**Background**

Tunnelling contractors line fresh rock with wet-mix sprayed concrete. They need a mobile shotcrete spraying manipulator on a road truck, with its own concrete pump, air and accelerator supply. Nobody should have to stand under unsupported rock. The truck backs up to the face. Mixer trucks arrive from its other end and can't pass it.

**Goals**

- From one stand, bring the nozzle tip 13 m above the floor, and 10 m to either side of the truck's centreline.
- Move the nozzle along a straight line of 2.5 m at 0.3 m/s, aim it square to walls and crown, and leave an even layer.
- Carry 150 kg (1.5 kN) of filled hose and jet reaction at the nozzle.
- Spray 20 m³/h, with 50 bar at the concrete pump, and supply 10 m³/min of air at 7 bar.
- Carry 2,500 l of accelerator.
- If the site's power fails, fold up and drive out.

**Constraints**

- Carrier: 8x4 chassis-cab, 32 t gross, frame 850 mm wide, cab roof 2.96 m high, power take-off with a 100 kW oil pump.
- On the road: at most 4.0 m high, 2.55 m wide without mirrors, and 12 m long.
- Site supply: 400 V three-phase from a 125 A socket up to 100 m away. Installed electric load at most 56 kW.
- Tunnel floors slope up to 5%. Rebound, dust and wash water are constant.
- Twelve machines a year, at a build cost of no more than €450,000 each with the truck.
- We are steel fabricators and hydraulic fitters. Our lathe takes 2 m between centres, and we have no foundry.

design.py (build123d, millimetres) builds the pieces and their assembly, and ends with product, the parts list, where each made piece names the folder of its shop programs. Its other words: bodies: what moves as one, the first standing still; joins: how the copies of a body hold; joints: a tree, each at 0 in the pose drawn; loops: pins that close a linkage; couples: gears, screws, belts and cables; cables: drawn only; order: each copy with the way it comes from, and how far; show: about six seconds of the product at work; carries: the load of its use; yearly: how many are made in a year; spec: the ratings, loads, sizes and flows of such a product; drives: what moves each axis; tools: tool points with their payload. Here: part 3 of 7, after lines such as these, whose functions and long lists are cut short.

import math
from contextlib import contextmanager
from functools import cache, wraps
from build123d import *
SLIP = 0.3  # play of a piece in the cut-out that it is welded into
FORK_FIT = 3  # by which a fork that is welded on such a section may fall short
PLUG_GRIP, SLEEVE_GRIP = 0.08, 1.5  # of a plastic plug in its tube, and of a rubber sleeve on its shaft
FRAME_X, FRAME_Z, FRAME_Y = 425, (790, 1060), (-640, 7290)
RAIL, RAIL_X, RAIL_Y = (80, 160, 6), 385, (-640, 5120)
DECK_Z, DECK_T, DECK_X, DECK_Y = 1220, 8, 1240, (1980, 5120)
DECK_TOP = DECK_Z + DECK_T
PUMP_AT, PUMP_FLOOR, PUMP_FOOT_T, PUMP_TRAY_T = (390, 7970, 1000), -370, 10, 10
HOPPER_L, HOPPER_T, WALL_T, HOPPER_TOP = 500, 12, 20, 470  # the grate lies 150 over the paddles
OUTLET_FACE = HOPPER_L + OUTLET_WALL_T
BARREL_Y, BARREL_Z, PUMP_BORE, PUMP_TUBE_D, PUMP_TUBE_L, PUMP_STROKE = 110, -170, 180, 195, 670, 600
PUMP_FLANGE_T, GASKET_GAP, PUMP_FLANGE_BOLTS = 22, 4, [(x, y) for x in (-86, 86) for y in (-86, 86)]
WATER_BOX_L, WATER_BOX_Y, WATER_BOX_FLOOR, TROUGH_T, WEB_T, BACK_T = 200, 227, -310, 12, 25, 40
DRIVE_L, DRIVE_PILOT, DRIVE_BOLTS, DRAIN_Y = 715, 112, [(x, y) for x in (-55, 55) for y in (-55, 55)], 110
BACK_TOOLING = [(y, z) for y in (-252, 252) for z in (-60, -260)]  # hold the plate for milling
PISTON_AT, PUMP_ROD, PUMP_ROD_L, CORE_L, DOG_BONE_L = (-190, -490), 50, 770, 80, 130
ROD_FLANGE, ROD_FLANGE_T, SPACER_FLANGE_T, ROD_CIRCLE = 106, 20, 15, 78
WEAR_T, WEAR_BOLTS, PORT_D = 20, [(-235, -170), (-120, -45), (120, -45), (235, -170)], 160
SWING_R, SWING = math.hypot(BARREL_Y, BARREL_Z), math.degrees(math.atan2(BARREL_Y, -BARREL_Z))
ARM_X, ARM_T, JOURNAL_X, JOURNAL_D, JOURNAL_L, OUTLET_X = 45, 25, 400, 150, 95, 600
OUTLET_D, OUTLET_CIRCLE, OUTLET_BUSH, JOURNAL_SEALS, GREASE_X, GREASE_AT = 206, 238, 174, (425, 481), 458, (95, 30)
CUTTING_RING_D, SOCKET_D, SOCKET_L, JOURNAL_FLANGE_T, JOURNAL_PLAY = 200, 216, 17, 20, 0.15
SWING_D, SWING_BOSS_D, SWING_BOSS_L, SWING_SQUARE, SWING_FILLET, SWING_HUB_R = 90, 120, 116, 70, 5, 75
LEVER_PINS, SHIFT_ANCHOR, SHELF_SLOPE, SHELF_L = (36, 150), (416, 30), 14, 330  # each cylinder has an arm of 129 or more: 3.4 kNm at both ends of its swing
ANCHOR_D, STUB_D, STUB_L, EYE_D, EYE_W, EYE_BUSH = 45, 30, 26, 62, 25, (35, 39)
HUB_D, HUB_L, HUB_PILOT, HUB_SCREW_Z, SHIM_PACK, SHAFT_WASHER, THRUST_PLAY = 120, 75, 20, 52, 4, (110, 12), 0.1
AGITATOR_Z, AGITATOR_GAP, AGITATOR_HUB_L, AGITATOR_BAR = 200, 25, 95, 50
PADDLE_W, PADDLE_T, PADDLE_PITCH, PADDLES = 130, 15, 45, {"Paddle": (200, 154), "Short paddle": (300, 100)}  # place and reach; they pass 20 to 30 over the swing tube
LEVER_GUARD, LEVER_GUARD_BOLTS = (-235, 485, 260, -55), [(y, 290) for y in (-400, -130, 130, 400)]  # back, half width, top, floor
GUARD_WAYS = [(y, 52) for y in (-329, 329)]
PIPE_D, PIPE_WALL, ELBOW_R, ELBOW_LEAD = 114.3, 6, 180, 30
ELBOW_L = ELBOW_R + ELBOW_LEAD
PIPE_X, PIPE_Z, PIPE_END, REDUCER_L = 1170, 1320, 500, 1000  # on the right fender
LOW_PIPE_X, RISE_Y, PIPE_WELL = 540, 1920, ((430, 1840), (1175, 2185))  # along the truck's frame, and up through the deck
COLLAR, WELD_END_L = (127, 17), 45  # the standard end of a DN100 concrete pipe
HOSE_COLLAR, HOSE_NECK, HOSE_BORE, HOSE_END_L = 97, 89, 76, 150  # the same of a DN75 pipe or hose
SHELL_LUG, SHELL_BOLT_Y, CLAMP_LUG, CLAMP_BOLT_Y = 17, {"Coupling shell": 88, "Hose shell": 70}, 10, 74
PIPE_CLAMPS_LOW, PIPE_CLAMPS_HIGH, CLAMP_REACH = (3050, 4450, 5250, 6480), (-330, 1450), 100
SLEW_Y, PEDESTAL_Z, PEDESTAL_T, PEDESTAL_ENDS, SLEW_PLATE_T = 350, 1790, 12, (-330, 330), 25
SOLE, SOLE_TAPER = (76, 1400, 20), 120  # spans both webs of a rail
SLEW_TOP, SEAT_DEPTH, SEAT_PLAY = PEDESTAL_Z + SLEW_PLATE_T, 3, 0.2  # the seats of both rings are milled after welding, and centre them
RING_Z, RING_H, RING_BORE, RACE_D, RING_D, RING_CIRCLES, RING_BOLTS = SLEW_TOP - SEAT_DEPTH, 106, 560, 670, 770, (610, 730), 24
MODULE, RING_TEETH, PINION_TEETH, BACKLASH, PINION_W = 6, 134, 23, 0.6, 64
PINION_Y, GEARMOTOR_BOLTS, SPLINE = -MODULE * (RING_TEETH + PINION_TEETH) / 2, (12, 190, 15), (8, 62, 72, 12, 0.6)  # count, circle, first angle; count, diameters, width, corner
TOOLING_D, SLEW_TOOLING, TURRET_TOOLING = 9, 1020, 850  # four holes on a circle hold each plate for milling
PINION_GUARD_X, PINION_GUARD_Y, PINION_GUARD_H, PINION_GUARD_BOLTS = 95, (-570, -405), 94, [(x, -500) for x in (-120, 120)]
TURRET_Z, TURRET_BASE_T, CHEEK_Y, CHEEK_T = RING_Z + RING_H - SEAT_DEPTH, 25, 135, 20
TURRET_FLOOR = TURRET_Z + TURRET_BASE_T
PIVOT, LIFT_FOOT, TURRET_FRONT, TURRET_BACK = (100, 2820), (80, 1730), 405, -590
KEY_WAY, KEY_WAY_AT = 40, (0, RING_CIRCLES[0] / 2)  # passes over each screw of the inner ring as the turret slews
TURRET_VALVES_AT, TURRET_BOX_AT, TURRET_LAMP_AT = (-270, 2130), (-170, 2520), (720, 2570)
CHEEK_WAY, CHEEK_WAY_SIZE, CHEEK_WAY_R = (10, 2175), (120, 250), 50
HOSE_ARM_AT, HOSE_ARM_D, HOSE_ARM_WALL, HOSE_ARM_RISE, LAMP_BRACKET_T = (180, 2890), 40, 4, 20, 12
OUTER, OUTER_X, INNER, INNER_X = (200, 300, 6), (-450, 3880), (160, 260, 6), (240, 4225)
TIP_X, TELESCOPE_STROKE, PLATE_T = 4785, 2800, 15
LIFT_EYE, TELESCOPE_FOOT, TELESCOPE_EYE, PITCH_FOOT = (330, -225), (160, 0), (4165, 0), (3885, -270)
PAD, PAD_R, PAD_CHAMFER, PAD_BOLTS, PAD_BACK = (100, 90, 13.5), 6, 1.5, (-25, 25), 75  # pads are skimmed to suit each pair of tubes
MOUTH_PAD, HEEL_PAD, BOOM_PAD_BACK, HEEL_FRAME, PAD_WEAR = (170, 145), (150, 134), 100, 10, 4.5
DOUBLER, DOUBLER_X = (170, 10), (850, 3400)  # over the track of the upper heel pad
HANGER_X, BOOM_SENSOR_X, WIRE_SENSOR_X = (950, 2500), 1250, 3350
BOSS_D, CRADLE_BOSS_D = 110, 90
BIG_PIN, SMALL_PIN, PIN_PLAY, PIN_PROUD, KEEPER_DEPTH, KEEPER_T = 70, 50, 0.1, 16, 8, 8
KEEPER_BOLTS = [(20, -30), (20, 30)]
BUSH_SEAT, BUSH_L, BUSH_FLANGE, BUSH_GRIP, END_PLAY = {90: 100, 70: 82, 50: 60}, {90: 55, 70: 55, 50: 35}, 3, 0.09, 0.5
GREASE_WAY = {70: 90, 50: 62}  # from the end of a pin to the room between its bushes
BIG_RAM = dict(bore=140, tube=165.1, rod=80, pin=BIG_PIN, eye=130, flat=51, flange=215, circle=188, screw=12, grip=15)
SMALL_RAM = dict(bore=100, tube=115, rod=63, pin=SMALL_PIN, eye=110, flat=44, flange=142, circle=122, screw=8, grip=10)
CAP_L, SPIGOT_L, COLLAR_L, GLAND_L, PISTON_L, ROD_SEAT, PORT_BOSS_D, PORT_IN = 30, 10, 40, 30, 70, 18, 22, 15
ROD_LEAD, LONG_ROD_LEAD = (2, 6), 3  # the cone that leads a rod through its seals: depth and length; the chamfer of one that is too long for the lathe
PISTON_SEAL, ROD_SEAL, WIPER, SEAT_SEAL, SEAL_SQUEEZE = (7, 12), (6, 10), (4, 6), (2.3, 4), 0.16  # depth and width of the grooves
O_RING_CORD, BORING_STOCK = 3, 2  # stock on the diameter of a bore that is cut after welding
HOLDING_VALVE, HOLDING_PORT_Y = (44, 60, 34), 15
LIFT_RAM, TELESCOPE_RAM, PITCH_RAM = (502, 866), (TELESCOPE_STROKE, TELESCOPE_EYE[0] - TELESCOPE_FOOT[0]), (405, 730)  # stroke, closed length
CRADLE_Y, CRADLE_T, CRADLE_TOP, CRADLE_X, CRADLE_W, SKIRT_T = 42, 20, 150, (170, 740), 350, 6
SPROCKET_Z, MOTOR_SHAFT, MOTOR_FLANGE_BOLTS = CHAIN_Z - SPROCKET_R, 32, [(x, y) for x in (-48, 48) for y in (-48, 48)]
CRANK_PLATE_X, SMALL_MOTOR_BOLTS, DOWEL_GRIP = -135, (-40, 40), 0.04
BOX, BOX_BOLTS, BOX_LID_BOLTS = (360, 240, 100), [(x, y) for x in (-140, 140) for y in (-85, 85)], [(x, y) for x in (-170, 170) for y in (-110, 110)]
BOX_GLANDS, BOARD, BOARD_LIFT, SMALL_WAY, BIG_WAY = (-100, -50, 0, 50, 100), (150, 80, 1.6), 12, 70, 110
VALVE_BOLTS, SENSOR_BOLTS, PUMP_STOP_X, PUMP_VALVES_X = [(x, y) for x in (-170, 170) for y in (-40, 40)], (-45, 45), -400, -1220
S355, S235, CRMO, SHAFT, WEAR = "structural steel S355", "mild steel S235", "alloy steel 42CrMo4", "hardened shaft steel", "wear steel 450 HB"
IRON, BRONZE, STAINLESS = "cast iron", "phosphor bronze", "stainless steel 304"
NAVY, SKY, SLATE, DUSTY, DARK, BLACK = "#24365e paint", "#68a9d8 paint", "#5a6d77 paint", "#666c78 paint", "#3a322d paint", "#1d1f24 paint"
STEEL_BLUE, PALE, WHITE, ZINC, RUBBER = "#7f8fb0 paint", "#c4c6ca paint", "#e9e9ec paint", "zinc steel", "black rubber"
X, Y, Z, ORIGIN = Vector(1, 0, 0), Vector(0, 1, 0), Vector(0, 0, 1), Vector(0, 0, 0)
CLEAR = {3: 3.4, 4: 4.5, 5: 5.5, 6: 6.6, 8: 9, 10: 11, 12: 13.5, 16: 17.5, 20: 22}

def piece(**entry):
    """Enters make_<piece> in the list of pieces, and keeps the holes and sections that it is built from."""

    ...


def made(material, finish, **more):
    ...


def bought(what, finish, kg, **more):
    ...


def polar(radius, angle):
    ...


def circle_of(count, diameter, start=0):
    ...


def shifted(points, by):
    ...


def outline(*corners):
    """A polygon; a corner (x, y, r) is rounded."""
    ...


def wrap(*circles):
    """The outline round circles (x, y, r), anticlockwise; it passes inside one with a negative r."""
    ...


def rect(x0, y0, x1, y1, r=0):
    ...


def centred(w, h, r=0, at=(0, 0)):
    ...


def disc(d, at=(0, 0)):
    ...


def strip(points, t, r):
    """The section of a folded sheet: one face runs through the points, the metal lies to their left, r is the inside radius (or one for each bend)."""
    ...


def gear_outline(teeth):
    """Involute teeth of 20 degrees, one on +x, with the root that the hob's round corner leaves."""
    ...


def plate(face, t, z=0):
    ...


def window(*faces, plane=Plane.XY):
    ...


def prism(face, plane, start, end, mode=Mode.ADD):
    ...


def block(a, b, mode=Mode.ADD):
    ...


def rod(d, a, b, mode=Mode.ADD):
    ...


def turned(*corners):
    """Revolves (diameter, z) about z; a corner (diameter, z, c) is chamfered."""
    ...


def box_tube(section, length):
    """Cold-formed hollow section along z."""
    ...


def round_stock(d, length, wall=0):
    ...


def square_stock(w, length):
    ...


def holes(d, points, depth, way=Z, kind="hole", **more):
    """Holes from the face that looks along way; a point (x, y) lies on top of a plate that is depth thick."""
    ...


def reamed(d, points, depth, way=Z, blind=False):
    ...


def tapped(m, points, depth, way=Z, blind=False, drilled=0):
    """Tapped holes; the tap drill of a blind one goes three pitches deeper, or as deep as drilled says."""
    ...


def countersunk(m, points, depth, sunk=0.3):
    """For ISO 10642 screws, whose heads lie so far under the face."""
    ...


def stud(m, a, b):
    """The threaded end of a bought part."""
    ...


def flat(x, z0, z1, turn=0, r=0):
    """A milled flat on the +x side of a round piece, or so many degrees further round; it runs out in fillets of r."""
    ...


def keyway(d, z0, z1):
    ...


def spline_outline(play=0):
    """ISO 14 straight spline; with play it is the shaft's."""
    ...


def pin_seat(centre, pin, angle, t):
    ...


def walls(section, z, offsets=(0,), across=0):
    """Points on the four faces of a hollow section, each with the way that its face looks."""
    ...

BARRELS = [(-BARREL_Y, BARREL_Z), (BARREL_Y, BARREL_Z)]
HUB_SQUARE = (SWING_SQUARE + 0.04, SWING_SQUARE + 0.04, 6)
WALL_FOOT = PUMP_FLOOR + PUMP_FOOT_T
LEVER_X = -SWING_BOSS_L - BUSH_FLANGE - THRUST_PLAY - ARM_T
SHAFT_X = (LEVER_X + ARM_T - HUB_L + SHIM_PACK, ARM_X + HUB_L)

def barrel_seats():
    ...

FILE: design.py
@made(WEAR, "steel")
def make_wear_plate():
    half = [(150, -305, 20), (255, -200, 20), (255, -130, 20), (140, -25, 20), (70, -25, 15), (45, -70, 15)]
    with BuildPart() as part:
        plate(outline(*half, *((-y, z, r) for y, z, r in half[::-1])), WEAR_T)
        window(*(disc(PORT_D, p) for p in BARRELS))
        countersunk(12, WEAR_BOLTS, WEAR_T)
    return part.part


@made(WEAR, "steel")
def make_cutting_ring():
    """The pressure gets behind it along its spigot, and presses it on the wear plate."""
    with BuildPart() as part:
        turned((PORT_D - 16, 0), (CUTTING_RING_D, 0, 1), (CUTTING_RING_D, 18, 1), (PORT_D - 4, 18), (PORT_D - 4, 45, 1), (PORT_D - 16, 45, 1))
    return part.part


@made(S355, "steel")
def make_ring_socket():
    """Guides the cutting ring, and shuts the rubber ring in."""
    with BuildPart() as part:
        turned((CUTTING_RING_D + 0.3, -SOCKET_L, 1), (SOCKET_D, -SOCKET_L, 1), (SOCKET_D, 0, 3), (CUTTING_RING_D + 0.3, 0))
    return part.part


@made("rubber NR", RUBBER)
def make_thrust_ring():
    with BuildPart() as part:
        plate(disc(CUTTING_RING_D + 0.3), 8)
        window(disc(PORT_D + 10))
    return part.part


def rubber_sleeve(shaft, d, gap, length):
    """Its free shape, about the gap that it is squeezed into; it is stretched over its shaft."""
    with BuildPart() as part:
        plate(disc(d), length, (gap - length) / 2)
        window(disc(shaft - SLEEVE_GRIP))
    return part.part


@bought("rubber seal sleeve 90 x 120 x 48", RUBBER, 0.28, material="rubber NBR")
def make_swing_seal():
    return rubber_sleeve(SWING_D, 120, ARM_X - BUSH_FLANGE, 48)


@bought("rubber seal sleeve 40 x 100 x 29", RUBBER, 0.2, material="rubber NBR")
def make_agitator_seal():
    return rubber_sleeve(40, 100, AGITATOR_GAP, 29)


@made("rubber NBR", RUBBER)
def make_tube_gasket():
    with BuildPart() as part:
        plate(disc(PUMP_TUBE_D - 1), GASKET_GAP + 1)
        window(disc(PUMP_BORE + 2))
    return part.part


@made(S355, "steel")
def make_swing_hub():
    """One is welded into the arm and one into the lever. The shaft's full round enters its pilot, so that the square carries little but torque."""
    bore = SWING_SQUARE - 1
    with BuildPart() as part:
        turned((SWING_D, 0, 1), (HUB_D, 0, 1), (HUB_D, HUB_L, 1), (bore, HUB_L), (bore, HUB_PILOT), (SWING_D, HUB_PILOT))
        window(centred(*HUB_SQUARE))
        tapped(12, [(0, HUB_D / 2, HUB_SCREW_Z)], (HUB_D - SWING_SQUARE) / 2, Y)
    return part.part


@made(S355, ZINC)
def make_shaft_washer():
    with BuildPart() as part:
        plate(disc(SHAFT_WASHER[0]), SHAFT_WASHER[1])
        holes(CLEAR[20], [(0, 0)], SHAFT_WASHER[1])
    return part.part


@bought("pack of eight shim rings 22 x 48 x 0.5", "steel", 0.045)
def make_shim_pack():
    """Each ring that is taken out draws the cutting ring up by its wear."""
    with BuildPart() as part:
        plate(disc(48), SHIM_PACK)
        window(disc(CLEAR[20]))
    return part.part


@made(S355, "steel")
def make_swing_arm():
    with BuildPart() as part:
        plate(wrap((0, -SWING_R, SOCKET_D / 2 + 4), (0, 0, SWING_HUB_R)), ARM_T)
        window(disc(PORT_D, (0, -SWING_R)), disc(HUB_D + SLIP))
    return part.part


SWING_SLANT = math.degrees(math.atan2(SWING_R, JOURNAL_X - ARM_X - ARM_T))
SWING_TUBE = (168, 10, math.hypot(SWING_R, JOURNAL_X - ARM_X - ARM_T))


@made(S355, "steel")
def make_swing_tube():
    d, wall, length = SWING_TUBE
    with BuildPart() as part:
        plate(disc(d), length + 2 * d, -d)
        window(disc(d - 2 * wall))
        normal = Vector(polar(1, SWING_SLANT)[1], 0, polar(1, SWING_SLANT)[0])
        split(bisect_by=Plane(origin=ORIGIN, z_dir=normal), keep=Keep.TOP)
        split(bisect_by=Plane(origin=Z * length, z_dir=normal), keep=Keep.BOTTOM)
    return part.part


@made(S355, "chrome")
def make_swing_journal():
    """Welded on over a mandrel through the hub, then ground and hard-chromed."""
    with BuildPart() as part:
        d = JOURNAL_D - JOURNAL_PLAY
        turned((146, 0), (216, 0, 1), (216, JOURNAL_FLANGE_T, 1), (d, JOURNAL_FLANGE_T), (d, JOURNAL_L, 2), (120, JOURNAL_L))
    return part.part


OUTLET_BUSH_X = (JOURNAL_X + 20.5, JOURNAL_X + JOURNAL_L + 0.5)


@made(IRON, NAVY)
def make_outlet_housing():
    face, end, (near, far), spigot = OUTLET_FACE, OUTLET_X, OUTLET_BUSH_X, OUTLET_D - 0.1
    with BuildPart() as part:
        turned((OUTLET_BUSH, near, 1), (spigot, near, 2), (spigot, face), (OUTLET_CIRCLE + 28, face), (OUTLET_CIRCLE + 28, face + 20, 1), (COLLAR[0], face + 20),
               (COLLAR[0], end - 33), (PIPE_D, end - 33), (PIPE_D, end - COLLAR[1]), (COLLAR[0], end - COLLAR[1]), (COLLAR[0], end, 1),
               (102, end), (102, face + 20), (120, far), (OUTLET_BUSH, far), *groove(OUTLET_BUSH, OUTLET_BUSH, (6, 8), GREASE_X - 4))
        holes(CLEAR[12], [(*p, face + 20) for p in circle_of(6, OUTLET_CIRCLE)], 20)
        tapped(10, [(*polar(*GREASE_AT), face + 20)], 12, blind=True, drilled=face + 24 - GREASE_X)  # down to the grease groove
    return part.part


@made(BRONZE, "bronze")
def make_outlet_bush():
    """Greased between two seals, one against the line and one against the hopper."""
    (near, far), bore, seat = OUTLET_BUSH_X, JOURNAL_D + BUSH_GRIP, OUTLET_BUSH + BUSH_GRIP
    grooves = groove(bore, JOURNAL_D, ROD_SEAL, JOURNAL_SEALS[1]) + groove(bore, JOURNAL_D, (2, 6), GREASE_X - 3) + groove(bore, JOURNAL_D, ROD_SEAL, JOURNAL_SEALS[0])
    with BuildPart() as part:
        turned((bore, near, 1), (seat, near, 0.5), (seat, far, 1.5), (bore, far, 0.5), *grooves)
        holes(5, [(0, seat / 2, GREASE_X)], (seat - bore) / 2, Y)
    return part.part


@bought("rod seal 150 x 162 x 10, NBR", RUBBER, 0.03, material="rubber NBR")
def make_journal_seal():
    return seal(JOURNAL_D, *ROD_SEAL)


@made(S355, NAVY)
def make_swing_boss():
    with BuildPart() as part:
        rough, half = BUSH_SEAT[SWING_D] - BORING_STOCK, SWING_BOSS_L / 2
        turned((rough, -half, 2), (SWING_BOSS_D, -half, 1), (SWING_BOSS_D, half, 1), (rough, half, 2))
        reamed(BUSH_SEAT[SWING_D], [(0, 0, half)], SWING_BOSS_L)  # in line with the outlet's seat, after welding
        tapped(10, [(SWING_BOSS_D / 2, 0, 0)], (SWING_BOSS_D - BUSH_SEAT[SWING_D]) / 2 + 0.5, X)
    return part.part


@made(BRONZE, "bronze")
def make_swing_bush():
    return bush(SWING_D)


SWING_SHAFT_L = SHAFT_X[1] - SHAFT_X[0]


@made(SHAFT, "steel")
def make_swing_shaft():
    """Its squares run out in fillets, half way down the hubs' pilots."""
    past = 2 * SWING_FILLET
    with BuildPart() as part:
        turned((0, 0), (SWING_D - PIN_PLAY, 0, 2), (SWING_D - PIN_PLAY, SWING_SHAFT_L, 2), (0, SWING_SHAFT_L))
        for turn in range(0, 360, 90):
            flat(SWING_SQUARE / 2, -past, HUB_L - SHIM_PACK - HUB_PILOT / 2, turn, SWING_FILLET)
            flat(SWING_SQUARE / 2, SWING_SHAFT_L - HUB_L + HUB_PILOT / 2, SWING_SHAFT_L + past, turn, SWING_FILLET)
        for z, way in ((0, -Z), (SWING_SHAFT_L, Z)):
            tapped(20, [(0, 0, z)], 38, way, blind=True)
    return part.part


@made(S355, NAVY)
def make_swing_lever():
    y, z = LEVER_PINS
    with BuildPart() as part:
        plate(wrap((0, 0, SWING_HUB_R), (y, z, 36), (-y, z, 36)), ARM_T)
        window(disc(HUB_D + SLIP))
        holes(20 + SLIP, [(-y, z), (y, z)], ARM_T)
    return part.part


@made(S235, NAVY)
def make_lever_guard():
    back, half, top, floor = LEVER_GUARD
    with BuildPart() as part:
        plate(strip([(back, floor - 3), (back, top), (-WALL_T, top), (-WALL_T, top + 50)], 3, 4), 2 * half + 6, -half - 3)
        holes(CLEAR[8], [(-WALL_T, z, y) for y, z in LEVER_GUARD_BOLTS], 3, X)
        holes(SMALL_WAY, [(back, z, y) for y, z in GUARD_WAYS], 3, X)
    return part.part


GUARD_END_W = -WALL_T - LEVER_GUARD[0] - 2


@made(S235, NAVY)
def make_guard_end():
    """Shuts the guard's end and, as far as the hub, its floor."""
    _, half, top, floor = LEVER_GUARD
    with BuildPart() as part:
        plate(strip([(half, top - 4), (half, floor), (SWING_HUB_R + 10, floor)], 3, 4), GUARD_END_W, -GUARD_END_W / 2)
    return part.part


def stub(spigot, body, length, d=STUB_D, journal=STUB_L - SLIP):
    """A welded post: spigot below z = 0, a body, and a journal with a tapped end."""
    with BuildPart() as part:
        turned((0, -spigot), (20, -spigot, 1), (20, 0), (body, 0), (body, length, 1), (d - 0.1, length), (d - 0.1, length + journal, 1), (0, length + journal))
        tapped(10, [(0, 0, length + journal)], 16, blind=True)
    return part.part


@made(S355, "steel")
def make_lever_pin():
    return stub(ARM_T - 5, 42, 5)


@made(S355, "steel")
def make_anchor_post():
    return stub(WALL_T - 5, ANCHOR_D, -WALL_T - LEVER_X + 5)


@made(S355, NAVY)
def make_anchor_shelf():
    """It lies in the line of its cylinder, and leads the thrust from the post into the wall."""
    x = LEVER_X + ARM_T + 8
    with BuildPart() as part:
        plate(outline((x, 0), (-WALL_T, 0), (-WALL_T, SHELF_L), (-WALL_T - 25, SHELF_L, 8), (x, 60, 50)), 12, -6)
    return part.part


def end_washer(d):
    with BuildPart() as part:
        plate(disc(d), 6)
        holes(CLEAR[10], [(0, 0)], 6)
    return part.part


@made(S235, ZINC)
def make_end_washer():
    return end_washer(44)


SHIFTER, PUMP_RAM = "single-acting hydraulic cylinder 40/25 x 180", "hydraulic cylinder 90/50 x 600, 250 bar, flange mounted, with end switches"
SHIFT_TUBE_D, ROD_BOLTS = 52, circle_of(4, ROD_CIRCLE, 45)


def shift_eye():
    rod(EYE_D, (0, -EYE_W / 2, 0), (0, EYE_W / 2, 0))
    window(disc(EYE_BUSH[1] - DOWEL_GRIP), plane=Plane.XZ)
    tapped(10, [(0, 0, EYE_D / 2)], (EYE_D - EYE_BUSH[1]) / 2 + 1)


@bought(SHIFTER, BLACK, 3.4)
def make_shift_barrel():
    with BuildPart() as part:
        block((0, -EYE_W / 2, -18), (45, EYE_W / 2, 18))
        rod(SHIFT_TUBE_D, (40, 0, 0), (270, 0, 0))
        rod(25.2, (44, 0, 0), (270, 0, 0), Mode.SUBTRACT)
        shift_eye()
    return part.part


@bought(SHIFTER, "chrome", 1.3)
def make_shift_rod():
    with BuildPart() as part:
        rod(20, (-35, 0, 0), (0, 0, 0))
        rod(25, (-262, 0, 0), (-33, 0, 0))
        shift_eye()
    return part.part


@bought("wrapped bronze bush 35 x 39 x 25, with grease holes", "bronze", 0.045, material=BRONZE)
def make_eye_bush():
    bore, d = EYE_BUSH
    with BuildPart() as part:
        turned((bore + 0.06, -EYE_W / 2, 0.3), (d, -EYE_W / 2, 0.5), (d, EYE_W / 2, 0.5), (bore + 0.06, EYE_W / 2, 0.3))
        holes(4, [(d / 2, 0, 0)], 3, X)
    return part.part


@bought("hardened and ground inner ring IR 30 x 35 x 26", "steel", 0.05, material="bearing steel 100Cr6")
def make_pivot_ring():
    """Clamped on its post, it takes the wear and is changed with the bush."""
    with BuildPart() as part:
        turned((STUB_D, 0, 0.3), (EYE_BUSH[0], 0, 0.3), (EYE_BUSH[0], STUB_L, 0.3), (STUB_D, STUB_L, 0.3))
    return part.part


@made(S355, "chrome")
def make_delivery_tube():
    """Honed, and hard-chromed 0.2 thick."""
    with BuildPart() as part:
        round_stock(PUMP_TUBE_D, PUMP_TUBE_L + 2 * WALL_T - GASKET_GAP - 1, (PUMP_TUBE_D - PUMP_BORE) / 2)
    return part.part


@made(S355, NAVY)
def make_delivery_flange():
    with BuildPart() as part:
        plate(centred(2 * BARREL_Y - 1, 2 * BARREL_Y - 1, 35), PUMP_FLANGE_T)
        window(disc(PUMP_TUBE_D + SLIP))
        holes(CLEAR[16], PUMP_FLANGE_BOLTS, PUMP_FLANGE_T)
    return part.part


def water_box_wall(t):
    plate(outline((-275, WALL_FOOT), (275, WALL_FOOT), (275, 0, 25), (-275, 0, 25)), t)
    tapped(8, [(y, 0, t / 2) for y in (-BARREL_Y, BARREL_Y)], 16, Y, blind=True)


@made(S355, NAVY)
def make_water_box_front():
    with BuildPart() as part:
        water_box_wall(WALL_T)
        barrel_seats()
    return part.part


@made(S355, NAVY)
def make_water_box_back():
    with BuildPart() as part:
        water_box_wall(BACK_T)
        reamed(DRIVE_PILOT, BARRELS, BACK_T)
        holes(TOOLING_D, BACK_TOOLING, BACK_T)
        tapped(16, [(*p, 0) for b in BARRELS for p in shifted(DRIVE_BOLTS, b)], BACK_T, -Z)
    return part.part


@made(S355, NAVY)
def make_water_box_trough():
    y, floor = WATER_BOX_Y, WATER_BOX_FLOOR
    with BuildPart() as part:
        plate(strip([(-y, 0), (-y, floor), (y, floor), (y, 0)], TROUGH_T, 26), WATER_BOX_L)
        tapped(24, [(DRAIN_Y, floor, WATER_BOX_L / 2)], TROUGH_T, -Y)
    return part.part


@made(S355, NAVY)
def make_water_box_web():
    """With it each ram pulls between two walls."""
    x, floor = WATER_BOX_L / 2, WATER_BOX_FLOOR + TROUGH_T
    with BuildPart() as part:
        plate(outline((-x, floor), (-50, floor), (-50, floor + 70, 40), (50, floor + 70, 40), (50, floor), (x, floor), (x, 0), (-x, 0)), WEB_T)
    return part.part


@bought("drain plug M24 x 2 with sealing ring", "brass", 0.12)
def make_drain_plug():
    with BuildPart() as part:
        with BuildSketch():
            RegularPolygon(16, 6, major_radius=False)
        extrude(amount=12)
        stud(24, (0, 0, 0), (0, 0, -TROUGH_T))
    return part.part


@bought(PUMP_RAM, BLACK, 26)
def make_drive_barrel():
    with BuildPart() as part:
        plate(centred(150, 150, 12), 20)
        plate(disc(DRIVE_PILOT - 0.1), 15, -15)
        plate(disc(105), DRIVE_L)
        rod(PUMP_ROD + 0.2, (0, 0, -15), (0, 0, DRIVE_L - 15), Mode.SUBTRACT)
        holes(CLEAR[16], DRIVE_BOLTS, 20)
    return part.part


@bought(PUMP_RAM, "chrome", 16)
def make_drive_rod():
    with BuildPart() as part:
        plate(disc(PUMP_ROD), PUMP_ROD_L)
        plate(disc(ROD_FLANGE), ROD_FLANGE_T)
        tapped(12, [(*p, 0) for p in ROD_BOLTS], ROD_FLANGE_T, -Z)
    return part.part


CUP_SEAT = ((130, 8), (118, 8), (118, 56), (130, 56), (130, 62))


@made(S355, ZINC)
def make_pump_piston():
    """The core under the cup; no metal touches the bore."""
    with BuildPart() as part:
        turned((0, 0), (CUP_SEAT[0][0], 0, 3), *CUP_SEAT, (PUMP_BORE - 6, CUP_SEAT[-1][1]), (PUMP_BORE - 6, CORE_L, 2), (0, CORE_L))
        tapped(12, [(*p, CORE_L) for p in ROD_BOLTS], 20, blind=True)
    return part.part


@bought("polyurethane piston cup 180, for concrete pumps", "#d9772a plastic", 0.9, material="TPU")
def make_pump_piston_seal():
    """Its lip runs level with the core's face."""
    d = PUMP_BORE
    with BuildPart() as part:
        turned((d - 16, 14), (d - 4, 0), (d + 3, 0), (d + 3, 6), (d - 2, 24), (d - 2, 36), (d + 2, 42), (d + 2, 56), (d - 6, CUP_SEAT[-1][1]), *CUP_SEAT[::-1])
    return part.part


@made(S355, ZINC)
def make_spacer_bar():
    """With the spacer out, the ram draws the piston into the water box."""
    with BuildPart() as part:
        round_stock(PUMP_ROD, DOG_BONE_L)
    return part.part


@made(S355, ZINC)
def make_spacer_flange():
    with BuildPart() as part:
        plate(disc(ROD_FLANGE), SPACER_FLANGE_T)
        window(disc(PUMP_ROD + SLIP))
        holes(CLEAR[12], ROD_BOLTS, SPACER_FLANGE_T)
    return part.part


@made(S355, "steel")
def make_agitator_hub():
    with BuildPart() as part:
        turned((MOTOR_SHAFT, 0, 1), (58, 0, 1), (58, AGITATOR_HUB_L, 1), (MOTOR_SHAFT, AGITATOR_HUB_L, 1))
        keyway(MOTOR_SHAFT, 0, AGITATOR_HUB_L)
    return part.part


@made(S355, "steel")
def make_agitator_bar():
    with BuildPart() as part:
        square_stock(AGITATOR_BAR, HOPPER_L - 2 * (AGITATOR_GAP + AGITATOR_HUB_L))
    return part.part


def paddle(name):
    """Welded on at its pitch, it pushes the mix toward the ports."""
    length, root, y = PADDLES[name][1] - AGITATOR_BAR / 2, AGITATOR_BAR / 2 - 1, PADDLE_W / 2
    with BuildPart() as part:
        plate(outline((0, -root), (40, -y, 15), (length, -y, 15), (length, y, 15), (40, y, 15), (0, root)), PADDLE_T, -PADDLE_T / 2)
    return part.part


@made(S355, "steel")
def make_paddle():
    return paddle("Paddle")


@made(S355, "steel")
def make_short_paddle():
    return paddle("Short paddle")


@made(BRONZE, "bronze")
def make_agitator_stub():
    with BuildPart() as part:
        turned((0, -10), (88, -10, 1), (88, 0), (40, 0), (40, WALL_T + 24.5), (MOTOR_SHAFT - 0.15, WALL_T + 24.5), (MOTOR_SHAFT - 0.15, 90, 1), (0, 90))
        holes(CLEAR[8], [(x, 0, -10) for x in (-34, 34)], 10, -Z)
    return part.part


@bought("concrete pipe elbow DN100, R180, 85 bar", NAVY, 7)
def make_elbow():
    """About the corner of its two axes."""
    with BuildPart() as part:
        with BuildLine():
            Line((-ELBOW_L, 0), (-ELBOW_R, 0))
            CenterArc((-ELBOW_R, -ELBOW_R), ELBOW_R, 90, -90)
            Line((0, -ELBOW_R), (0, -ELBOW_L))
        with BuildSketch(Plane.YZ.offset(-ELBOW_L)):
            Circle(PIPE_D / 2)
            Circle(PIPE_D / 2 - PIPE_WALL, mode=Mode.SUBTRACT)
        sweep()
        for way in (X, Y):
            prism(disc(COLLAR[0]) - disc(PIPE_D - 2), Plane(origin=-way * ELBOW_L, z_dir=way), 0, COLLAR[1])
    return part.part


def half_coupling(collar_d, neck, bolt_y):
    lip = COLLAR[1] + 10
    with BuildPart() as part:
        plate(disc(collar_d + 18), 2 * lip, -lip)
        block((0, -bolt_y - 15, -18), (SHELL_LUG, bolt_y + 15, 18))
        window(disc(neck + 0.5), rect(-200, -200, 1, 200))
        rod(collar_d, (0, 0, -COLLAR[1]), (0, 0, COLLAR[1]), Mode.SUBTRACT)
        holes(CLEAR[12], [(SHELL_LUG, bolt_y, 0)], SHELL_LUG, X)
        tapped(12, [(1, -bolt_y, 0)], SHELL_LUG - 1, -X)
    return part.part


@bought("shell of a two-bolt pipe coupling DN100, 85 bar, with seal", ZINC, 1.3)
def make_coupling_shell():
    return half_coupling(COLLAR[0], PIPE_D, SHELL_BOLT_Y["Coupling shell"])


@bought("shell of a two-bolt pipe coupling DN75, 85 bar, with seal", ZINC, 0.9)
def make_hose_shell():
    return half_coupling(HOSE_COLLAR, HOSE_NECK, SHELL_BOLT_Y["Hose shell"])


def half_clamp(side):
    plate(disc(PIPE_D + 12), 40, -20)
    block((0, -CLAMP_BOLT_Y - 10, -20), (side * CLAMP_LUG, CLAMP_BOLT_Y + 10, 20))
    window(disc(PIPE_D), rect(-side * 200, -200, side, 200))


def clamp_foot(standoff):
    with BuildPart() as part:
        half_clamp(-1)
        block((-standoff, -15, -20), (-PIPE_D / 2 - 2, 15, 20))
        block((-standoff, 0, -20), (6 - standoff, CLAMP_REACH, 20))
        block((-standoff, CLAMP_REACH - 16, -60), (6 - standoff, CLAMP_REACH + 16, 60))
        holes(CLEAR[8], [(6 - standoff, CLAMP_REACH, z) for z in SENSOR_BOLTS], 6, X)
        tapped(8, [(-1, s * CLAMP_BOLT_Y, 0) for s in (1, -1)], CLAMP_LUG - 1, X)
    return part.part


STANDOFF = {"Clamp foot": LOW_PIPE_X - FRAME_X, "Clamp base": PIPE_Z - DECK_TOP}


@bought("lower half of a pipe clamp 114, on a foot of 115", ZINC, 1.3)
def make_clamp_foot():
    return clamp_foot(STANDOFF["Clamp foot"])


@bought("lower half of a pipe clamp 114, on a foot of 92", ZINC, 1.1)
def make_clamp_base():
    return clamp_foot(STANDOFF["Clamp base"])


@bought("upper half of a pipe clamp 114", ZINC, 0.45)
def make_clamp_cap():
    with BuildPart() as part:
        half_clamp(1)
        holes(CLEAR[8], [(CLAMP_LUG, s * CLAMP_BOLT_Y, 0) for s in (1, -1)], CLAMP_LUG, X)
    return part.part


@made(S355, NAVY)
def make_weld_end():
    bore = PIPE_D - 2 * PIPE_WALL
    with BuildPart() as part:
        turned((bore, 0, 0.5), (COLLAR[0], 0, 1), (*COLLAR, 0.5), (PIPE_D, COLLAR[1]), (PIPE_D, WELD_END_L, 2), (bore, WELD_END_L))
    return part.part


FRONT_PIPE_X, FRONT_PIPE_Y = PUMP_AT[0] + OUTLET_X + ELBOW_L, PUMP_AT[1] - 2 * ELBOW_L
LINE = [Vector(x, y, PUMP_AT[2]) for x, y in ((PUMP_AT[0] + OUTLET_X, PUMP_AT[1]), (FRONT_PIPE_X, PUMP_AT[1]), (FRONT_PIPE_X, FRONT_PIPE_Y), (LOW_PIPE_X, FRONT_PIPE_Y), (LOW_PIPE_X, RISE_Y))]
LINE += [Vector(PIPE_X, y, PIPE_Z) for y in (RISE_Y, PIPE_END)]  # its two ends, and between them the corner of each elbow
LINE_WAYS = [(b - a).normalized() for a, b in zip(LINE, LINE[1:])]
RUNS = [(b - a).length - ELBOW_L for a, b in zip(LINE, LINE[1:])]
PIPES = {"Cross pipe": RUNS[2] - ELBOW_L, "Straight pipe": (RUNS[3] - ELBOW_L) / 2, "Rising pipe": RUNS[4] - ELBOW_L, "Tail pipe": RUNS[5]}  # over their weld ends


def pipe(name):
    with BuildPart() as part:
        round_stock(PIPE_D, PIPES[name] - 2 * WELD_END_L, PIPE_WALL)
    return part.part


@made(S355, NAVY)
def make_cross_pipe():
    return pipe("Cross pipe")


@made(S355, NAVY)
def make_straight_pipe():
    return pipe("Straight pipe")


@made(S355, NAVY)
def make_rising_pipe():
    return pipe("Rising pipe")


@made(S355, STEEL_BLUE)
def make_tail_pipe():
    return pipe("Tail pipe")


@bought("swaged collar end of the concrete hose, DN75, 85 bar", ZINC, 2.4)
def make_hose_end():
    with BuildPart() as part:
        turned((HOSE_BORE, 0), (HOSE_COLLAR, 0, 1), (HOSE_COLLAR, COLLAR[1]), (HOSE_NECK, COLLAR[1]), (HOSE_NECK, 40), (100, 40, 2), (100, HOSE_END_L, 4), (HOSE_BORE, HOSE_END_L))
    return part.part


HOSE_ARM = (780, (40, 120), 130)


def bent_tube(d, wall, legs):
    """Starts along +x and bends in the xy plane: a leg is a length, or (angle, radius)."""
    at, edges = Location(), []
    for leg in legs:
        if isinstance(leg, tuple):
            turn = lambda a: at * Pos(0, math.copysign(leg[1], a)) * Rot(0, 0, a) * Pos(0, -math.copysign(leg[1], a))
            edges.append(Edge.make_three_point_arc(at.position, turn(leg[0] / 2).position, turn(leg[0]).position))
            at = turn(leg[0])
        else:
            edges.append(Edge.make_line(at.position, (at := at * Pos(leg, 0)).position))
    with BuildPart() as part:
        sweep(Plane.YZ * (disc(d) - disc(d - 2 * wall)), Wire(edges))
    return part.part

@bought("concrete pipe reducer DN100 to DN75, 1000 long, 85 bar, with clamp seat", STEEL_BLUE, 15)
def make_reducer():
    seat, cone = PIPE_END - PIPE_CLAMPS_HIGH[0], (WELD_END_L, REDUCER_L - WELD_END_L)
    with BuildPart() as part:
        turned((102, 0), (COLLAR[0], 0, 1), COLLAR, (PIPE_D, COLLAR[1]), (PIPE_D, cone[0]), (HOSE_NECK, cone[1]), (HOSE_NECK, REDUCER_L - COLLAR[1]), (HOSE_COLLAR, REDUCER_L - COLLAR[1]),
               (HOSE_COLLAR, REDUCER_L, 1), (HOSE_BORE, REDUCER_L), (HOSE_BORE, cone[1]), (102, cone[0]))
        plate(disc(PIPE_D) - disc(HOSE_NECK), 60, seat - 30)
    return part.part


# ---------------------------------------------------------------- pins, bushes and cylinders


def boss(d, pin, length, flat_at=0):
    """A tube for two bushes, centred on z = 0; with a flat it is the eye of a cylinder."""
    with BuildPart() as part:
        turned((BUSH_SEAT[pin], -length / 2, 1), (d, -length / 2, 1), (d, length / 2, 1), (BUSH_SEAT[pin], length / 2, 1))
        if flat_at:
            flat(flat_at, -length / 2, length / 2)
    return part.part


def between(gap):
    """Length of the boss that lies between two lugs."""
    return gap - 2 * (BUSH_FLANGE + END_PLAY)


def eye(ram, gap):
    return boss(ram["eye"], ram["pin"], between(gap), ram["flat"])


def bush(pin):
    seat, bore = BUSH_SEAT[pin], pin + BUSH_GRIP  # the bore closes in when the bush is pressed home
    with BuildPart() as part:
        turned((bore, -BUSH_L[pin], 0.5), (seat + BUSH_GRIP, -BUSH_L[pin], 1), (seat + BUSH_GRIP, 0), (seat + 18, 0), (seat + 18, BUSH_FLANGE), (bore, BUSH_FLANGE, 1))
    return part.part


def pivot_pin(d, span):
    with BuildPart() as part:
        turned((0, 0), (d - PIN_PLAY, 0, 2), (d - PIN_PLAY, span + PIN_PROUD, 1), (0, span + PIN_PROUD))
        flat(d / 2 - KEEPER_DEPTH, span - 0.2, span + KEEPER_T + 0.3)
        tapped(10, [ORIGIN], 12, -Z, blind=True, drilled=GREASE_WAY[d] + 4)
        holes(5, [(0, (d - PIN_PLAY) / 2, GREASE_WAY[d])], d / 2, Y)
    return part.part


@bought("grease nipple M10, DIN 71412", ZINC, 0.008)
def make_grease_nipple():
    with BuildPart() as part:
        with BuildSketch():
            RegularPolygon(5.5, 6, major_radius=False)
        extrude(amount=4)
        turned((0, 4), (5, 4), (5, 8), (6.5, 9), (6.5, 11), (4, 13), (0, 13))
        stud(10, (0, 0, 0), (0, 0, -8))
    return part.part


def seal(face, depth, width):
    """Free shape of a seal for a running face and its groove; a negative depth is a groove in a piston."""
    root, waist, lip = face + 2 * depth, face + depth, face - 2 * depth * SEAL_SQUEEZE
    with BuildPart() as part:
        turned((root, 0.75), (waist, 0.75), (lip, width / 2 - 1.5), (lip, width / 2 + 1.5), (waist, width - 0.75), (root, width - 0.75))
    return part.part


def groove(bore, shaft, size, z):
    """Corners of a seal's groove in a bore, from the top down."""
    root, top = shaft + 2 * size[0], z + size[1]
    return [(bore, top), (root, top), (root, z), (bore, z)]


def o_ring(bore):
    with BuildPart() as part:
        Torus((bore + O_RING_CORD) / 2, O_RING_CORD / 2)
    return part.part


def piston_seal(bore):
    return seal(bore, -PISTON_SEAL[0], PISTON_SEAL[1])


def barrel_length(stroke):
    return SPIGOT_L + stroke + PISTON_L


def port_places(stroke):
    return SPIGOT_L + PORT_IN, barrel_length(stroke) - PORT_IN


def barrel(ram, stroke):
    wall = (ram["tube"] - ram["bore"]) / 2
    with BuildPart() as part:
        round_stock(ram["tube"], barrel_length(stroke), wall)
        holes(PORT_BOSS_D, [(ram["tube"] / 2, 0, z) for z in port_places(stroke)], wall + 2, X)
    return part.part


def piston_rod(ram, closed, chamfered=0):
    (depth, lead), r = ROD_LEAD, ram["rod"] / 2
    with BuildPart() as part:
        round_stock(ram["rod"], closed - 2 * ram["flat"] - CAP_L - SPIGOT_L - 1 - PISTON_L + ROD_SEAT)
        if chamfered:  # either lead-in is polished, its edges blended
            chamfer(part.edges().filter_by(GeomType.CIRCLE), chamfered)
        else:
            revolve(Plane.XZ * outline((r - depth, 0), (r + depth, 0), (r + depth, 2 * lead)), Axis.Z, mode=Mode.SUBTRACT)
        tapped(20, [(0, 0, 0)], 45, -Z, blind=True)
    return part.part


def end_cap(ram):
    with BuildPart() as part:
        turned((0, 0), (ram["tube"], 0, 4), (ram["tube"], CAP_L, 2), (ram["bore"] - 0.4, CAP_L), (ram["bore"] - 0.4, CAP_L + SPIGOT_L, 1), (0, CAP_L + SPIGOT_L))
    return part.part


def collar(ram):
    """It is bored in line with the barrel after welding."""
    rough = ram["bore"] - BORING_STOCK
    with BuildPart() as part:
        turned((rough, 0), (ram["flange"], 0, 1), (ram["flange"], COLLAR_L, 1), (rough, COLLAR_L, 2.5))
        reamed(ram["bore"], [(0, 0)], COLLAR_L)
        tapped(ram["screw"], [(*p, COLLAR_L) for p in circle_of(8, ram["circle"], 22.5)], ram["grip"] + 3, blind=True)
    return part.part


GLAND_SEAL_Z, ROD_SEAL_Z, WIPER_Z, GUIDE_T, GUIDE_PLAY = -32, (-14, 2), 20, 10, 5


def gland(ram):
    out, bore, (depth, width) = ram["bore"] - 0.1, ram["rod"] + 0.2, PISTON_SEAL
    root = ram["bore"] - 2 * depth
    inside = groove(bore, ram["rod"], WIPER, WIPER_Z) + [c for z in ROD_SEAL_Z[::-1] for c in groove(bore, ram["rod"], ROD_SEAL, z)]
    with BuildPart() as part:
        turned((bore, 2 - COLLAR_L, 1), (out, 2 - COLLAR_L, 1.5), (out, GLAND_SEAL_Z), (root, GLAND_SEAL_Z), (root, GLAND_SEAL_Z + width), (out, GLAND_SEAL_Z + width), (out, 0),
               (ram["flange"], 0), (ram["flange"], GLAND_L, 1), (bore, GLAND_L, 1), *inside)
        holes(CLEAR[ram["screw"]], circle_of(8, ram["circle"], 22.5), GLAND_L)
    return part.part


PISTON_SEAL_Z, PISTON_SCREW_SINK, SEAT_SEAL_Z = (PISTON_L - PISTON_SEAL[1]) / 2, 22, PISTON_L - 10


def piston(bore, rod_d):
    """An O-ring in the rod's seat shuts the way along the screw."""
    out, root, seat, z0, z1 = bore - 0.3, bore - 2 * PISTON_SEAL[0], rod_d + 0.15, PISTON_SEAL_Z, PISTON_L - PISTON_SEAL_Z
    with BuildPart() as part:
        turned((33, 0), (out, 0, 2), (out, z0), (root, z0), (root, z1), (out, z1), (out, PISTON_L, 2), (seat, PISTON_L, 1), *groove(seat, rod_d, SEAT_SEAL, SEAT_SEAL_Z),
               (seat, PISTON_L - ROD_SEAT), (CLEAR[20], PISTON_L - ROD_SEAT), (CLEAR[20], PISTON_SCREW_SINK), (33, PISTON_SCREW_SINK))
    return part.part


TURRET_GAP, TIP_GAP, CRADLE_GAP = 2 * CHEEK_Y, INNER[0], 2 * CRADLE_Y
OUTER_GAP, INNER_GAP = (w - 2 * wall - 3 for w, _, wall in (OUTER, INNER))  # what a tube as rolled is sure to leave
SADDLE_ROOM, TIP_ROOM = OUTER[0] - FORK_FIT, TIP_GAP - FORK_FIT  # and what the forks on it are sure to leave
TURRET_SPAN, SADDLE_SPAN, TIP_SPAN, CRADLE_SPAN = TURRET_GAP + 2 * CHEEK_T, OUTER[0] + 2 * PLATE_T, TIP_GAP + 2 * PLATE_T, CRADLE_GAP + 2 * CRADLE_T


@made(BRONZE, "bronze")
def make_big_bush():
    return bush(BIG_PIN)


@made(BRONZE, "bronze")
def make_small_bush():
    return bush(SMALL_PIN)


@made(SHAFT, "chrome")
def make_turret_pin():
    return pivot_pin(BIG_PIN, TURRET_SPAN)


@made(SHAFT, "chrome")
def make_lift_eye_pin():
    return pivot_pin(BIG_PIN, SADDLE_SPAN)


@made(SHAFT, "chrome")
def make_telescope_pin():
    return pivot_pin(SMALL_PIN, SADDLE_SPAN)


@made(SHAFT, "chrome")
def make_tip_pin():
    return pivot_pin(SMALL_PIN, TIP_SPAN)


@made(SHAFT, "chrome")
def make_lever_eye_pin():
    return pivot_pin(SMALL_PIN, CRADLE_SPAN)


@made(S355, NAVY)
def make_lift_foot():
    return eye(BIG_RAM, TURRET_GAP)


@made(S355, NAVY)
def make_lift_eye():
    return eye(BIG_RAM, SADDLE_ROOM)


@made(S355, NAVY)
def make_lift_barrel():
    return barrel(BIG_RAM, LIFT_RAM[0])


@made(S355, "chrome")
def make_lift_rod():
    return piston_rod(BIG_RAM, LIFT_RAM[1])


@made(S355, NAVY)
def make_telescope_foot():
    return eye(SMALL_RAM, OUTER_GAP)


@made(S355, NAVY)
def make_telescope_eye():
    return eye(SMALL_RAM, INNER_GAP)


@made(S355, NAVY)
def make_telescope_barrel():
    return barrel(SMALL_RAM, TELESCOPE_RAM[0])


@made(S355, "chrome")
def make_telescope_rod():
    return piston_rod(SMALL_RAM, TELESCOPE_RAM[1], LONG_ROD_LEAD)


@made(S355, NAVY)
def make_pitch_foot():
    return eye(SMALL_RAM, TIP_ROOM)


@made(S355, NAVY)
def make_pitch_eye():
    return eye(SMALL_RAM, CRADLE_GAP)


@made(S355, NAVY)
def make_pitch_barrel():
    return barrel(SMALL_RAM, PITCH_RAM[0])


@made(S355, "chrome")
def make_pitch_rod():
    return piston_rod(SMALL_RAM, PITCH_RAM[1])


@made(S355, NAVY)
def make_big_cap():
    return end_cap(BIG_RAM)


@made(S355, NAVY)
def make_big_collar():
    return collar(BIG_RAM)


@made(IRON, NAVY)
def make_big_gland():
    return gland(BIG_RAM)


@made(IRON, "steel")
def make_big_piston():
    return piston(BIG_RAM["bore"], BIG_RAM["rod"])


@made(S355, NAVY)
def make_small_cap():
    return end_cap(SMALL_RAM)


@made(S355, NAVY)
def make_small_collar():
    return collar(SMALL_RAM)


@made(IRON, NAVY)
def make_small_gland():
    return gland(SMALL_RAM)


@made(IRON, "steel")
def make_small_piston():
    return piston(SMALL_RAM["bore"], SMALL_RAM["rod"])


@made(BRONZE, "bronze")
def make_barrel_guide():
    """Slides in the inner boom, and keeps the long cylinder from buckling."""
    with BuildPart() as part:
        plate(centred(*(s - 2 * INNER[2] - GUIDE_PLAY for s in (INNER[1], INNER[0])), 35), GUIDE_T)
        window(disc(SMALL_RAM["rod"] + 10), *(centred(30, 90, 14, (x, 0)) for x in (-92, 92)))
        holes(CLEAR[8], circle_of(8, SMALL_RAM["circle"], 22.5), GUIDE_T)
    return part.part


@bought("piston seal 140 x 126 x 12, NBR", RUBBER, 0.04, material="rubber NBR")
def make_big_piston_seal():
    return piston_seal(BIG_RAM["bore"])


@bought("rod seal 80 x 92 x 10, NBR", RUBBER, 0.015, material="rubber NBR")
def make_big_rod_seal():
    return seal(BIG_RAM["rod"], *ROD_SEAL)


@bought("piston seal 100 x 86 x 12, NBR", RUBBER, 0.04, material="rubber NBR")
def make_small_piston_seal():
    return piston_seal(SMALL_RAM["bore"])


@bought("rod seal 63 x 75 x 10, NBR", RUBBER, 0.015, material="rubber NBR")
def make_small_rod_seal():
    return seal(SMALL_RAM["rod"], *ROD_SEAL)


@bought("wiper ring 80 x 88 x 6, polyurethane", RUBBER, 0.006, material="TPU")
def make_big_wiper():
    return seal(BIG_RAM["rod"], *WIPER)


@bought("wiper ring 63 x 71 x 6, polyurethane", RUBBER, 0.005, material="TPU")
def make_small_wiper():
    return seal(SMALL_RAM["rod"], *WIPER)


@piece(bought="ORING 79x3")
def make_big_seat_seal():
    return o_ring(BIG_RAM["rod"] - 1)


@piece(bought="ORING 62x3")
def make_small_seat_seal():
    return o_ring(SMALL_RAM["rod"] - 1)


@made(S235, ZINC)
def make_keeper():
    with BuildPart() as part:
        plate(rect(0, -45, 35, 45, 5), KEEPER_T)
        holes(CLEAR[10], KEEPER_BOLTS, KEEPER_T)
    return part.part


PORT_L = 26


@made(S355, NAVY)
def make_oil_port():
    with BuildPart() as part:
        round_stock(PORT_BOSS_D, PORT_L)
        tapped(14, [(0, 0)], PORT_L)
    return part.part


@bought("double counterbalance valve, cross-piloted 4:1, 60 l/min, 260 bar, M14 x 1.5", ZINC, 0.9)
def make_holding_valve():
    """Both hoses end in it, and the pressure in each opens the other side; a steel tube leads on to the rod's port."""
    length, width, height = HOLDING_VALVE
    with BuildPart() as part:
        plate(centred(length, width, 4), height)
        rod(22, (0, -45, height / 2), (0, 45, height / 2))  # the two cartridges
        stud(14, (0, 0, 0), (0, 0, -14))
    return part.part


# ---------------------------------------------------------------- slew and turret

SLEWING_RING, GEARMOTOR = "four-point ball slewing ring, 816 x 560, m6 z134, sealed", "hydraulic motor with planetary gearbox 48:1, 3400 Nm, disc brake and absolute encoder"
RING_SINK, RING_STEP = 36, 12
INNER_SEAT, OUTER_SEAT = (RING_BORE - 10, RACE_D - 0.4 + SEAT_PLAY), (RACE_D - 10, RING_D + SEAT_PLAY)


SOLE_TOP = DECK_Z + SOLE[2]


@made(S355, NAVY)
def make_pedestal_sole():
    """Welded along both corners of a rail, it leads the boom's moment into the rail's webs."""
    x, y = SOLE[0] / 2, SOLE[1] / 2
    half = [(x - 15, -y, 10), (x, SOLE_TAPER - y), (x, y - SOLE_TAPER), (x - 15, y, 10)]
    with BuildPart() as part:
        plate(outline(*half, *((-p[0], *p[1:]) for p in half[::-1])), SOLE[2])
    return part.part


@made(S355, NAVY)
def make_pedestal_side():
    with BuildPart() as part:
        plate(outline((-560, SOLE_TOP), (560, SOLE_TOP), (400, PEDESTAL_Z), (-400, PEDESTAL_Z)), PEDESTAL_T)
        window(centred(260, 200, 60, (0, 1480)), disc(BIG_PIN + 10, (-LIFT_FOOT[0], LIFT_FOOT[1])))  # with the boom astern, the lift cylinder's pin is drawn out here
    return part.part


@made(S355, NAVY)
def make_pedestal_end():
    """It reaches down between the rails, and is welded to their inner webs."""
    x, inner = RAIL_X - PEDESTAL_T / 2, RAIL_X - RAIL[0] / 2
    half = [(inner, DECK_Z - RAIL[1] + 25), (inner, SOLE_TOP), (x, SOLE_TOP), (x, PEDESTAL_Z)]
    with BuildPart() as part:
        plate(outline(*half, *((-x, z) for x, z in half[::-1])), PEDESTAL_T)
        window(centred(440, 220, 60, (0, 1400)))
    return part.part


@made(S355, NAVY)
def make_slew_plate():
    with BuildPart() as part:
        plate(outline((-430, 430, 40), (-430, -430, 40), (-130, -610, 60), (130, -610, 60), (430, -430, 40), (430, 430, 40)), SLEW_PLATE_T)
        window(disc(INNER_SEAT[0]), disc(101, (0, PINION_Y)))  # the motor's pilot has room to set the backlash
        prism(disc(INNER_SEAT[1]), Plane.XY, SLEW_PLATE_T - SEAT_DEPTH, SLEW_PLATE_T, Mode.SUBTRACT)
        tapped(16, circle_of(RING_BOLTS, RING_CIRCLES[0]), SLEW_PLATE_T - SEAT_DEPTH)
        tapped(12, shifted(circle_of(*GEARMOTOR_BOLTS), (0, PINION_Y)), SLEW_PLATE_T)
        tapped(8, PINION_GUARD_BOLTS, SLEW_PLATE_T)
        holes(TOOLING_D, circle_of(4, SLEW_TOOLING, 45), SLEW_PLATE_T)
    return part.part


@bought(SLEWING_RING, "blackened steel", 60)
def make_slewing_inner_ring():
    top = RING_H - RING_STEP
    with BuildPart() as part:
        turned((RING_BORE, 0), (RACE_D - 0.4, 0), (RACE_D - 0.4, top), (RING_BORE, top))
        holes(CLEAR[16], circle_of(RING_BOLTS, RING_CIRCLES[0]), top)
        holes(26, [(*p, top) for p in circle_of(RING_BOLTS, RING_CIRCLES[0])], RING_SINK)
    return part.part


@bought(SLEWING_RING, "blackened steel", 95)
def make_slewing_outer_ring():
    with BuildPart() as part:
        plate(gear_outline(RING_TEETH), PINION_W - 4, RING_STEP + SEAT_DEPTH)
        plate(disc(RING_D), RING_H - RING_STEP, RING_STEP)
        window(disc(RACE_D))
        tapped(16, [(*p, RING_H) for p in circle_of(RING_BOLTS, RING_CIRCLES[1])], 35)
    return part.part


PINION_Z = SLEW_PLATE_T + 10


@bought(GEARMOTOR, STEEL_BLUE, 55)
def make_slew_gearmotor():
    with BuildPart() as part:
        turned((80.2, 15), (99.8, 15, 1), (99.8, 0), (220, 0), (220, -18), (160, -18), (160, -70), (200, -90), (200, -250), (150, -250), (150, -310), (105, -310), (105, -430), (58, -430), (58, -480), (0, -480), (0, -60), (80.2, -60))
        holes(CLEAR[12], [(*p, -18) for p in circle_of(*GEARMOTOR_BOLTS)], 18, -Z)
    return part.part


@bought(GEARMOTOR, "steel", 5.4)
def make_slew_shaft():
    with BuildPart() as part:
        plate(disc(80), PINION_Z + 60, -60)
        plate(spline_outline(0.05), PINION_W - 1, PINION_Z)
        tapped(16, [(0, 0, PINION_Z + PINION_W - 1)], 36)
    return part.part


@made(CRMO, "blackened steel")
def make_pinion():
    with BuildPart() as part:
        plate(gear_outline(PINION_TEETH), PINION_W)
        window(spline_outline())
    return part.part


@made(S235, ZINC)
def make_pinion_washer():
    with BuildPart() as part:
        plate(disc(90), 8)
        holes(CLEAR[16], [(0, 0)], 8)
    return part.part


@made(S235, NAVY)
def make_pinion_guard():
    x, (y0, y1) = PINION_GUARD_X, PINION_GUARD_Y
    with BuildPart() as part:
        plate(strip([(-x - 42, 0), (-x, 0), (-x, PINION_GUARD_H), (x, PINION_GUARD_H), (x, 0), (x + 42, 0)], 3, 4), y1 - y0, -y1)
        holes(CLEAR[8], [(x, 3, -y) for x, y in PINION_GUARD_BOLTS], 3, Y)
    return part.part


@made(S355, NAVY)
def make_turret_base():
    with BuildPart() as part:
        plate(wrap((TURRET_BACK + 15, -150, 35), (0, 0, 455), (TURRET_BACK + 15, 150, 35)), TURRET_BASE_T)
        window(rect(-190, -CHEEK_Y - CHEEK_T - 3, 262, CHEEK_Y + CHEEK_T + 3, 25), disc(KEY_WAY, KEY_WAY_AT))
        prism(disc(OUTER_SEAT[1]) - disc(OUTER_SEAT[0]), Plane.XY, 0, SEAT_DEPTH, Mode.SUBTRACT)
        holes(CLEAR[16], circle_of(RING_BOLTS, RING_CIRCLES[1]), TURRET_BASE_T)
        holes(TOOLING_D, circle_of(4, TURRET_TOOLING, 45), TURRET_BASE_T)
    return part.part


@bought("blanking plug 40", RUBBER, 0.02, material="rubber EPDM")
def make_key_way_plug():
    with BuildPart() as part:
        turned((0, -15), (KEY_WAY + 1, -15, 2), (KEY_WAY + 1, 0), (KEY_WAY + 10, 0), (KEY_WAY + 10, 4, 2), (0, 4))
    return part.part


def turret_cheek(valves):
    with BuildPart() as part:
        tongue = (LIFT_FOOT[0] - 125, TURRET_FLOOR), (*LIFT_FOOT, 95), (LIFT_FOOT[0] + 125, TURRET_FLOOR)
        plate(wrap((TURRET_BACK, TURRET_FLOOR), *tongue, (TURRET_FRONT, TURRET_FLOOR), (TURRET_FRONT - 200, 2330, 200), (*PIVOT, 140), (TURRET_BACK + 450, 2350, 450)), CHEEK_T)
        pin_seat(PIVOT, BIG_PIN, 270, CHEEK_T)
        pin_seat(LIFT_FOOT, BIG_PIN, 0, CHEEK_T)
        if valves:
            window(centred(*CHEEK_WAY_SIZE, CHEEK_WAY_R, CHEEK_WAY))
            tapped(8, shifted(VALVE_BOLTS, TURRET_VALVES_AT), CHEEK_T)
            tapped(6, shifted(BOX_BOLTS, TURRET_BOX_AT), CHEEK_T)
    return part.part


@made(S355, NAVY)
def make_turret_cheek():
    return turret_cheek(False)


@made(S355, NAVY)
def make_turret_valve_cheek():
    return turret_cheek(True)


@made(S355, NAVY)
def make_turret_front_web():
    with BuildPart() as part:
        plate(rect(-CHEEK_Y, TURRET_FLOOR, CHEEK_Y, TURRET_FLOOR + 200), 12)
    return part.part


@made(S355, NAVY)
def make_turret_back_web():
    with BuildPart() as part:
        plate(rect(-CHEEK_Y, TURRET_FLOOR, CHEEK_Y, TURRET_FLOOR + 430), 12)
        window(centred(170, 200, 50, (0, TURRET_FLOOR + 190)))
    return part.part


@made(S235, NAVY)
def make_hose_arm():
    return bent_tube(HOSE_ARM_D, HOSE_ARM_WALL, HOSE_ARM)


@made(S235, NAVY)
def make_lamp_bracket():
    with BuildPart() as part:
        plate(wrap((280, 2490, 55), (*TURRET_LAMP_AT, 45)), LAMP_BRACKET_T)
        tapped(10, [TURRET_LAMP_AT], LAMP_BRACKET_T)
    return part.part


@bought("LED work lamp 24 V 12 W, M10 stud", "#2d3338 plastic", 0.9)
def make_work_lamp():
    with BuildPart() as part:
        plate(disc(40), 12)
        plate(centred(130, 120, 25), 60, 12)
        stud(10, (0, 0, 0), (0, 0, -12))
    return part.part


# ---------------------------------------------------------------- boom

@made(S355, NAVY)
def make_outer_boom():
    (w, h, wall), x0 = OUTER, OUTER_X[0]
    with BuildPart() as part:
        box_tube(OUTER, OUTER_X[1] - x0)
        for way in (X, -X):
            holes(BOSS_D + 2, [way * w / 2 + Z * -x0], wall, way)
            holes(SMALL_PIN + 2, [way * w / 2 + Z * (TELESCOPE_FOOT[0] - x0)], wall, way)
        for points, way in walls((w, h), OUTER_X[1] - BOOM_PAD_BACK - x0, PAD_BOLTS):
            holes(CLEAR[10], points, wall, way)
        tapped(5, [(-w / 2, 0, x + s - x0) for x in (BOOM_SENSOR_X, WIRE_SENSOR_X) for s in SENSOR_BOLTS], wall, -X)
    return part.part


@made(S355, NAVY)
def make_boom_doubler():
    (x0, x1), y = DOUBLER_X, DOUBLER[0] / 2
    with BuildPart() as part:
        plate(outline((x0, -30, 10), (x0 + 150, -y, 50), (x1 - 100, -y, 50), (x1, -30, 10), (x1, 30, 10), (x1 - 100, y, 50), (x0 + 150, y, 50), (x0, 30, 10)), DOUBLER[1])
    return part.part


@made(S355, NAVY)
def make_boom_saddle():
    with BuildPart() as part:
        plate(wrap((-110, -105, 30), (*LIFT_EYE, 75), (720, -85, 40), (800, 0, 40), (720, 80, 40), (-110, 90, 30)), PLATE_T)
        window(disc(BOSS_D + SLIP))
        pin_seat(LIFT_EYE, BIG_PIN, 90, PLATE_T)
        pin_seat(TELESCOPE_FOOT, SMALL_PIN, 90, PLATE_T)
    return part.part


@made(S355, NAVY)
def make_boom_boss():
    return boss(BOSS_D, BIG_PIN, between(TURRET_GAP))
